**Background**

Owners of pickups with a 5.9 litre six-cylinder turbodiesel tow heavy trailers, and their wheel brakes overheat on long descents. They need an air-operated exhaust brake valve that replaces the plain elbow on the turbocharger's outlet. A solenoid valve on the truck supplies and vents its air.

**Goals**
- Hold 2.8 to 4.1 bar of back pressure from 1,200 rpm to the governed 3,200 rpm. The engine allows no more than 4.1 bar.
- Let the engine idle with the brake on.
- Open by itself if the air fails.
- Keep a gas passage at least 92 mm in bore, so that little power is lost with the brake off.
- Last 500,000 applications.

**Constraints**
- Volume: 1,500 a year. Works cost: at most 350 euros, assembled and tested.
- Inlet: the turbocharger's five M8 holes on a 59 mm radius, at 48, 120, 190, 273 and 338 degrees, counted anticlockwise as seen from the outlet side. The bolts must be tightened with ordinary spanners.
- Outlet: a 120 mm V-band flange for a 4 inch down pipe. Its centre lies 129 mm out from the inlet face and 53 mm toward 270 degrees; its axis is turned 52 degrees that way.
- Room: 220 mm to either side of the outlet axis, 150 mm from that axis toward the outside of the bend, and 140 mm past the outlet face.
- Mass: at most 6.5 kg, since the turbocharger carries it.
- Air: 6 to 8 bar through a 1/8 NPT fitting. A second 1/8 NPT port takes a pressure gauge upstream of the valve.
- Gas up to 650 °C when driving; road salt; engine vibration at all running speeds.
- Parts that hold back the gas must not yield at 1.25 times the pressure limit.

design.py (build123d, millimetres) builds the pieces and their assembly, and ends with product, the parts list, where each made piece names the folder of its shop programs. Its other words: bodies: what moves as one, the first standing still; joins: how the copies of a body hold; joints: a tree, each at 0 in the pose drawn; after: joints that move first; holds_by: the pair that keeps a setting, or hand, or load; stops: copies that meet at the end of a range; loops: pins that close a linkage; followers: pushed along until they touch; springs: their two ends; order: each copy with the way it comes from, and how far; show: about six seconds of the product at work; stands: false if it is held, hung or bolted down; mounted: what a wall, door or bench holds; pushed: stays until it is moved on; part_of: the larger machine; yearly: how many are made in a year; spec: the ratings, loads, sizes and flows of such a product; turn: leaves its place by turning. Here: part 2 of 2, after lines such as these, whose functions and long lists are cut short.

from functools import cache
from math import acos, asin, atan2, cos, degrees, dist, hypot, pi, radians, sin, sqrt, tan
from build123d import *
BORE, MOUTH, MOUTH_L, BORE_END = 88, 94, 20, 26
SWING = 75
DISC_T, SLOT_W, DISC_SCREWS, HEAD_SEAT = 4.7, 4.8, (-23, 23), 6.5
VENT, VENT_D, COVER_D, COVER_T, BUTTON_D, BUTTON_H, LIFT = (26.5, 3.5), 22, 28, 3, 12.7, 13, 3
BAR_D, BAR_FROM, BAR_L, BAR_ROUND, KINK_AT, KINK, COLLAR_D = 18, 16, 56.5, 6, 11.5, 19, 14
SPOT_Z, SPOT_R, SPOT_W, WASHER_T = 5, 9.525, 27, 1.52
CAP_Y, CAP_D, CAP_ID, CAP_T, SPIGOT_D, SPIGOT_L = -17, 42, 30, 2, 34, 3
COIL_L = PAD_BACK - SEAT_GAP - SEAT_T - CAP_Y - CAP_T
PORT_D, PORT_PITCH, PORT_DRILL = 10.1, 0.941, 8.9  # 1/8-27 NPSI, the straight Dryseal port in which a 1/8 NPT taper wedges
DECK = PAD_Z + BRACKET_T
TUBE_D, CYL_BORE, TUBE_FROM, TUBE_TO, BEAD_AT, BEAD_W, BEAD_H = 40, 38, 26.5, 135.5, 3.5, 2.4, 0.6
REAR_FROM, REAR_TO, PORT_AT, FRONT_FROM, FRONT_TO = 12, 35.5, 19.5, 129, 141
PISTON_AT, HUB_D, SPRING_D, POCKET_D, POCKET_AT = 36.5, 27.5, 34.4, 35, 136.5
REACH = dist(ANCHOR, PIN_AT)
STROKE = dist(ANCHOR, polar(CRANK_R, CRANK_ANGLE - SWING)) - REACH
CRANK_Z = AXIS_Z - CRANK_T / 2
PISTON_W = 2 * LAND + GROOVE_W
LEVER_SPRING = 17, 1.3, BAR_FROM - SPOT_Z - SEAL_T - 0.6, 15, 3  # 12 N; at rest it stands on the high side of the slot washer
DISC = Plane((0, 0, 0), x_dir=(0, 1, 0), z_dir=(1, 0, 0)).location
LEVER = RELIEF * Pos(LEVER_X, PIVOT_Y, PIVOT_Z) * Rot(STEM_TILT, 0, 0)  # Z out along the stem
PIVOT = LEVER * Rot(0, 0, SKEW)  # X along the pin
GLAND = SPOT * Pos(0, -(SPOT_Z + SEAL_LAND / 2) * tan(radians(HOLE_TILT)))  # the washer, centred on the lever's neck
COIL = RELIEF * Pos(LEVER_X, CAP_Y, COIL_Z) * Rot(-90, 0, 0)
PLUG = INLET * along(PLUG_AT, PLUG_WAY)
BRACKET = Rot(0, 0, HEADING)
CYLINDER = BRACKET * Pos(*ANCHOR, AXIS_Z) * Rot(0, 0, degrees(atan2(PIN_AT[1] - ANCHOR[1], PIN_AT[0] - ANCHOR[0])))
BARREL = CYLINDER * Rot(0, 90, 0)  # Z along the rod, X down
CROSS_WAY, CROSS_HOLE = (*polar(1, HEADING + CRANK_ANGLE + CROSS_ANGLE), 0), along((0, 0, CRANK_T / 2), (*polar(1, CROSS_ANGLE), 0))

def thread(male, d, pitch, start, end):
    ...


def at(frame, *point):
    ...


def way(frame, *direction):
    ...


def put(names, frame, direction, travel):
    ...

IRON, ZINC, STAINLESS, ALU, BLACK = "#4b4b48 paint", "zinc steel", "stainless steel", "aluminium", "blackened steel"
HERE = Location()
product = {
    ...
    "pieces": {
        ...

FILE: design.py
        "Test plug": {"bought": "hexagon head pipe plug 1/8 NPT", "material": "steel", "finish": ZINC, "grams": 9, "threads": [thread(True, PORT_D, PORT_PITCH, [0, 0, 2], [0, 0, -6])]},
        "Port plug": {"bought": "pull-tab shipping plug for 1/8 NPT", "material": "LDPE", "finish": "#f0503c plastic", "grams": 0.5},
    },

    "bodies": {
        "housing": ["Housing-1"],
        "butterfly": ["Shaft-1", "Disc-1", "Disc screw-1", "Disc screw-2", "Guide pin-1", "Guide pin-2", "Guide pin-3", "Crank-1", "Cross pin-1"],
        "cover": ["Cover plate-1"],
        "cylinder": ["Rear cap-1", "Tube-1", "Front cap-1", "Rod bearing-1", "Rod seal-1", "Barb-1", "Port plug-1", "Cap seal-1", "Return spring-1"],
        "rod": ["Piston-1", "O-ring-1", "Rod-1", "Lock nut-1", "Clevis-1", "Clevis pin-1", "Clevis clip-1"],
        "lever": ["Relief lever-1", "Spring cap-1"],
        "gland": ["Slot washer-1"],
    },
    "joins": [
        ["Lower bushing-1", "Housing-1", "press"], ["Upper bushing-1", "Housing-1", "press"],
        *[[f"Disc screw-{k}", "Shaft-1", "stake"] for k in (1, 2)],  # with staking pliers through the outlet, the disc open; the tips are drawn plain
        ["Anchor screw-1", "Anchor pin-1", "glue"], ["Rod-1", "Piston-1", "glue"], ["Barb-1", "Front cap-1", "glue"],  # thread locker
        ["Cross pin-1", "Crank-1", "press"], ["Cross pin-1", "Shaft-1", "press"],  # it springs into drilled holes
        ["Stop post-1", "Bracket-1", "weld"],  # MIG fillet all round, before plating
        ["Spring cap-1", "Relief lever-1", "weld"],  # TIG
        ["Tube-1", "Rear cap-1", "crimp"], ["Tube-1", "Front cap-1", "crimp"],  # rolled; the front one first, on an expanding mandrel that backs the wall of the spring pocket
        ["Rod bearing-1", "Front cap-1", "press"],
        ["Port plug-1", "Rear cap-1", "press"],  # pushed into the thread by hand for shipping, and pulled out for the air hose
    ],
    "joints": [
        {"name": "valve", "type": "hinge", "on": "housing", "moves": "butterfly", "at": at(HERE, 0, 0, 0), "axis": way(HERE, 0, 0, -1), "range": [0, SWING]},
        {"name": "swivel", "type": "hinge", "on": "housing", "moves": "cylinder", "at": at(CYLINDER, 0, 0, 0), "axis": way(HERE, 0, 0, 1)},  # follows the crank through 3.6 degrees
        {"name": "stroke", "type": "slide", "on": "cylinder", "moves": "rod", "at": at(BARREL, 0, 0, POCKET_AT), "axis": way(BARREL, 0, 0, 1), "range": [0, STROKE]},
        {"name": "lift", "type": "slide", "on": "butterfly", "moves": "cover", "at": at(DISC, *VENT, DISC_T / 2), "axis": way(DISC, 0, 0, 1), "range": [0, LIFT], "after": {"valve": SWING}, "holds_by": "load"},  # loose on its pins until the lever meets it, and worked only then
        {"name": "relief", "type": "hinge", "on": "housing", "moves": "lever", "at": at(PIVOT, 0, 0, 0), "axis": way(PIVOT, -1, 0, 0), "range": [0, 6.5]},  # as far as the cover plate drives it; its hole would allow a little more
        {"name": "float", "type": "slide", "on": "housing", "moves": "gland", "at": at(GLAND, 0, 0, 0), "axis": way(GLAND, 0, 1, 0), "range": [0, 0.6]},  # the lever's neck slides the washer over its seat
    ],
    "loops": [{"between": ["rod", "butterfly"], "at": at(CYLINDER, REACH, 0, 0), "axis": way(HERE, 0, 0, 1)}],
    "followers": [{"joint": "relief", "between": ["Relief lever-1", "Cover plate-1"], "toward": -1}, {"joint": "float", "between": ["Slot washer-1", "Relief lever-1"], "pushed": True}],
    "stops": [
        {"joint": "valve", "at": 0, "between": ["Crank-1", "Stop post-1"]},
        {"joint": "valve", "at": SWING, "between": ["Piston-1", "Rod bearing-1"]},
        {"joint": "lift", "at": 0, "between": ["Cover plate-1", "Disc-1"]},
        {"joint": "lift", "at": LIFT, "between": ["Cover plate-1", "Guide pin-1"]},
        {"joint": "relief", "at": 0, "between": ["Relief lever-1", "Housing-1"]},
    ],
    "springs": [
        {"copy": "Return spring-1", "from": ["rod", at(BARREL, 0, 0, PISTON_AT + PISTON_W)], "to": ["cylinder", at(BARREL, 0, 0, POCKET_AT)]},
        {"copy": "Regulating spring-1", "from": ["lever", at(COIL, 0, 0, CAP_T)], "to": ["housing", at(COIL, 0, 0, CAP_T + COIL_L)]},
        {"copy": "Lever spring-1", "from": ["gland", at(LEVER, 0, 0, BAR_FROM - LEVER_SPRING[2])], "to": ["lever", at(LEVER, 0, 0, BAR_FROM)]},
        {"copy": "Shaft spring-1", "from": ["housing", at(HERE, 0, 0, DECK + WASHER_T)], "to": ["butterfly", at(HERE, 0, 0, CRANK_Z)]},
    ],
    "order": [
        {"put": ["Housing-1"]},
        {"put": ["Lower bushing-1"], "path": [way(HERE, 0, 0, 50), way(HERE, 0, -60, 0)]},
        put("Test plug-1", PLUG, (0, 0, 1), 15),
        put("Shaft-1", HERE, (0, 0, 1), 160), put("Upper bushing-1", HERE, (0, 0, 1), 70),
        put("Disc-1", HERE, (0, -1, 0), 95),  # turned across the bore, it takes its screws and guide pins straight from the outlet; here they enter it open
        *[{"put": names, "path": [way(HERE, out, 0, 0), way(HERE, 0, -95, 0)]} for names, out in
          ((["Disc screw-1", "Disc screw-2"], 18), (["Cover plate-1"], 10), (["Guide pin-1", "Guide pin-2", "Guide pin-3"], 14))],
        {"group": "bracket", "steps": [{"put": ["Bracket-1"]}, put("Stop post-1", HERE, (0, 0, 1), 10), put("Anchor washer-1", HERE, (0, 0, 1), 10),
                                       put("Anchor screw-1", HERE, (0, 0, -1), 30), put("Anchor pin-1", HERE, (0, 0, 1), 20)]},
        put("@bracket", HERE, (0, 0, 1), 50), put("Bracket lock washer-1, Bracket lock washer-2", HERE, (0, 0, 1), 10), put("Bracket screw-1, Bracket screw-2", HERE, (0, 0, 1), 40),
        *[put(name, HERE, (0, 0, 1), 35) for name in ("Thrust washer-1", "Shaft spring-1", "Crank-1")],
        put("Cross pin-1", HERE, CROSS_WAY, 35),
        {"group": "lever", "steps": [{"put": ["Relief lever-1"]}, put("Spring cap-1", COIL, (0, 0, 1), 20), put("Lever spring-1", LEVER, (0, 0, -1), 60), put("Slot washer-1", LEVER, (0, 0, -1), 50)]},
        put("@lever", LEVER, (0, 0, 1), 70),
        put("Pivot pin-1", PIVOT, (1, 0, 0), 30), put("Regulating spring-1", COIL, (0, 0, 1), 20),
        {"group": "support", "steps": [{"put": ["Spring support-1"]}, put("Seat screw-1", COIL, (0, 0, -1), 20), put("Seat nut-1", COIL, (0, 0, 1), 15)]},
        put("@support", COIL, (0, 0, 1), 30), put("Support lock washer-1, Support lock washer-2", COIL, (0, 0, 1), 10), put("Support screw-1, Support screw-2", COIL, (0, 0, 1), 25),
        {"group": "piston", "steps": [{"put": ["Piston-1"]}, put("O-ring-1", BARREL, (0, 0, -1), 10), put("Rod-1", BARREL, (0, 0, 1), 20)]},
        {"group": "barrel", "steps": [{"put": ["Front cap-1"]}, put("Rod bearing-1", BARREL, (0, 0, -1), 15), put("Rod seal-1", BARREL, (0, 0, 1), 10),
                                      put("Tube-1", BARREL, (0, 0, -1), 20), put("Barb-1", BARREL, (0, 0, 1), 15)]},  # the mandrel goes in through the open rear end
        {"group": "rear cap", "steps": [{"put": ["Rear cap-1"]}, put("Cap seal-1", BARREL, (0, 0, 1), 10)]},
        {"group": "cylinder", "steps": [{"put": ["@barrel"]},
                                        *[put(name, BARREL, (0, 0, -1), travel) for name, travel in (("Return spring-1", 130), ("@piston", 150), ("@rear cap", 20))],
                                        put("Lock nut-1", BARREL, (0, 0, 1), 25), put("Clevis-1", BARREL, (0, 0, 1), 20), put("Port plug-1", CYLINDER, (0, -1, 0), 15)]},
        {**put("@cylinder", HERE, (0, 0, 1), 40), "turn": {"at": at(CYLINDER, 0, 0, 0), "axis": way(HERE, 0, 0, 1), "angle": 8}},
        put("Clevis pin-1", HERE, (0, 0, 1), 30), put("Clevis clip-1", CYLINDER, (0, 1, 0), 20),

        put("Anchor washer-2", HERE, (0, 0, 1), 15), put("Anchor clip-1", BRACKET, (-1, 0, 0), 20),
    ],
    "show": [{"move": {"valve": SWING}, "seconds": 1.5}, {"move": {"lift": LIFT}, "seconds": 1}, {"move": {"lift": 0}, "seconds": 1}, {"move": {"valve": 0}, "seconds": 1.5}],
    "spec": {
        "work": [{"drive": "stroke", "by": "fluid", "out": "valve", "travel": SWING, "rated": round(0.6 * pi * CYL_BORE ** 2 / 4)}],
        "loads": [{"on": "Disc-1", "newtons": 3200, "way": way(DISC, 0, 0, 1), "at": at(HERE, 0, 0, 0)}, {"in": "Tube-1", "bar": 8}, {"in": "Housing-1", "bar": 4.1}],
        "mates": [["Rear cap-1", "1/8 NPT"], ["Housing-1", "1/8 NPT"]],
        "flows": [{"of": "exhaust gas", "bar": 4.1, "in": [0, 0, 10], "out": at(HERE, BORE / 2 - 7, 3, 0), "open": {"valve": 0}, "shut": {"valve": SWING}, "bore": 30},  # shut, it still passes the idle flow round the rim
                  {"of": "air", "bar": 8, "in": at(CYLINDER, PORT_AT, -8, 0), "out": at(BARREL, 0, 0, REAR_TO + 0.5), "bore": 3}],
    },
    "stands": False, "mounted": ["Housing-1"], "part_of": "turbocharged diesel engine",
}
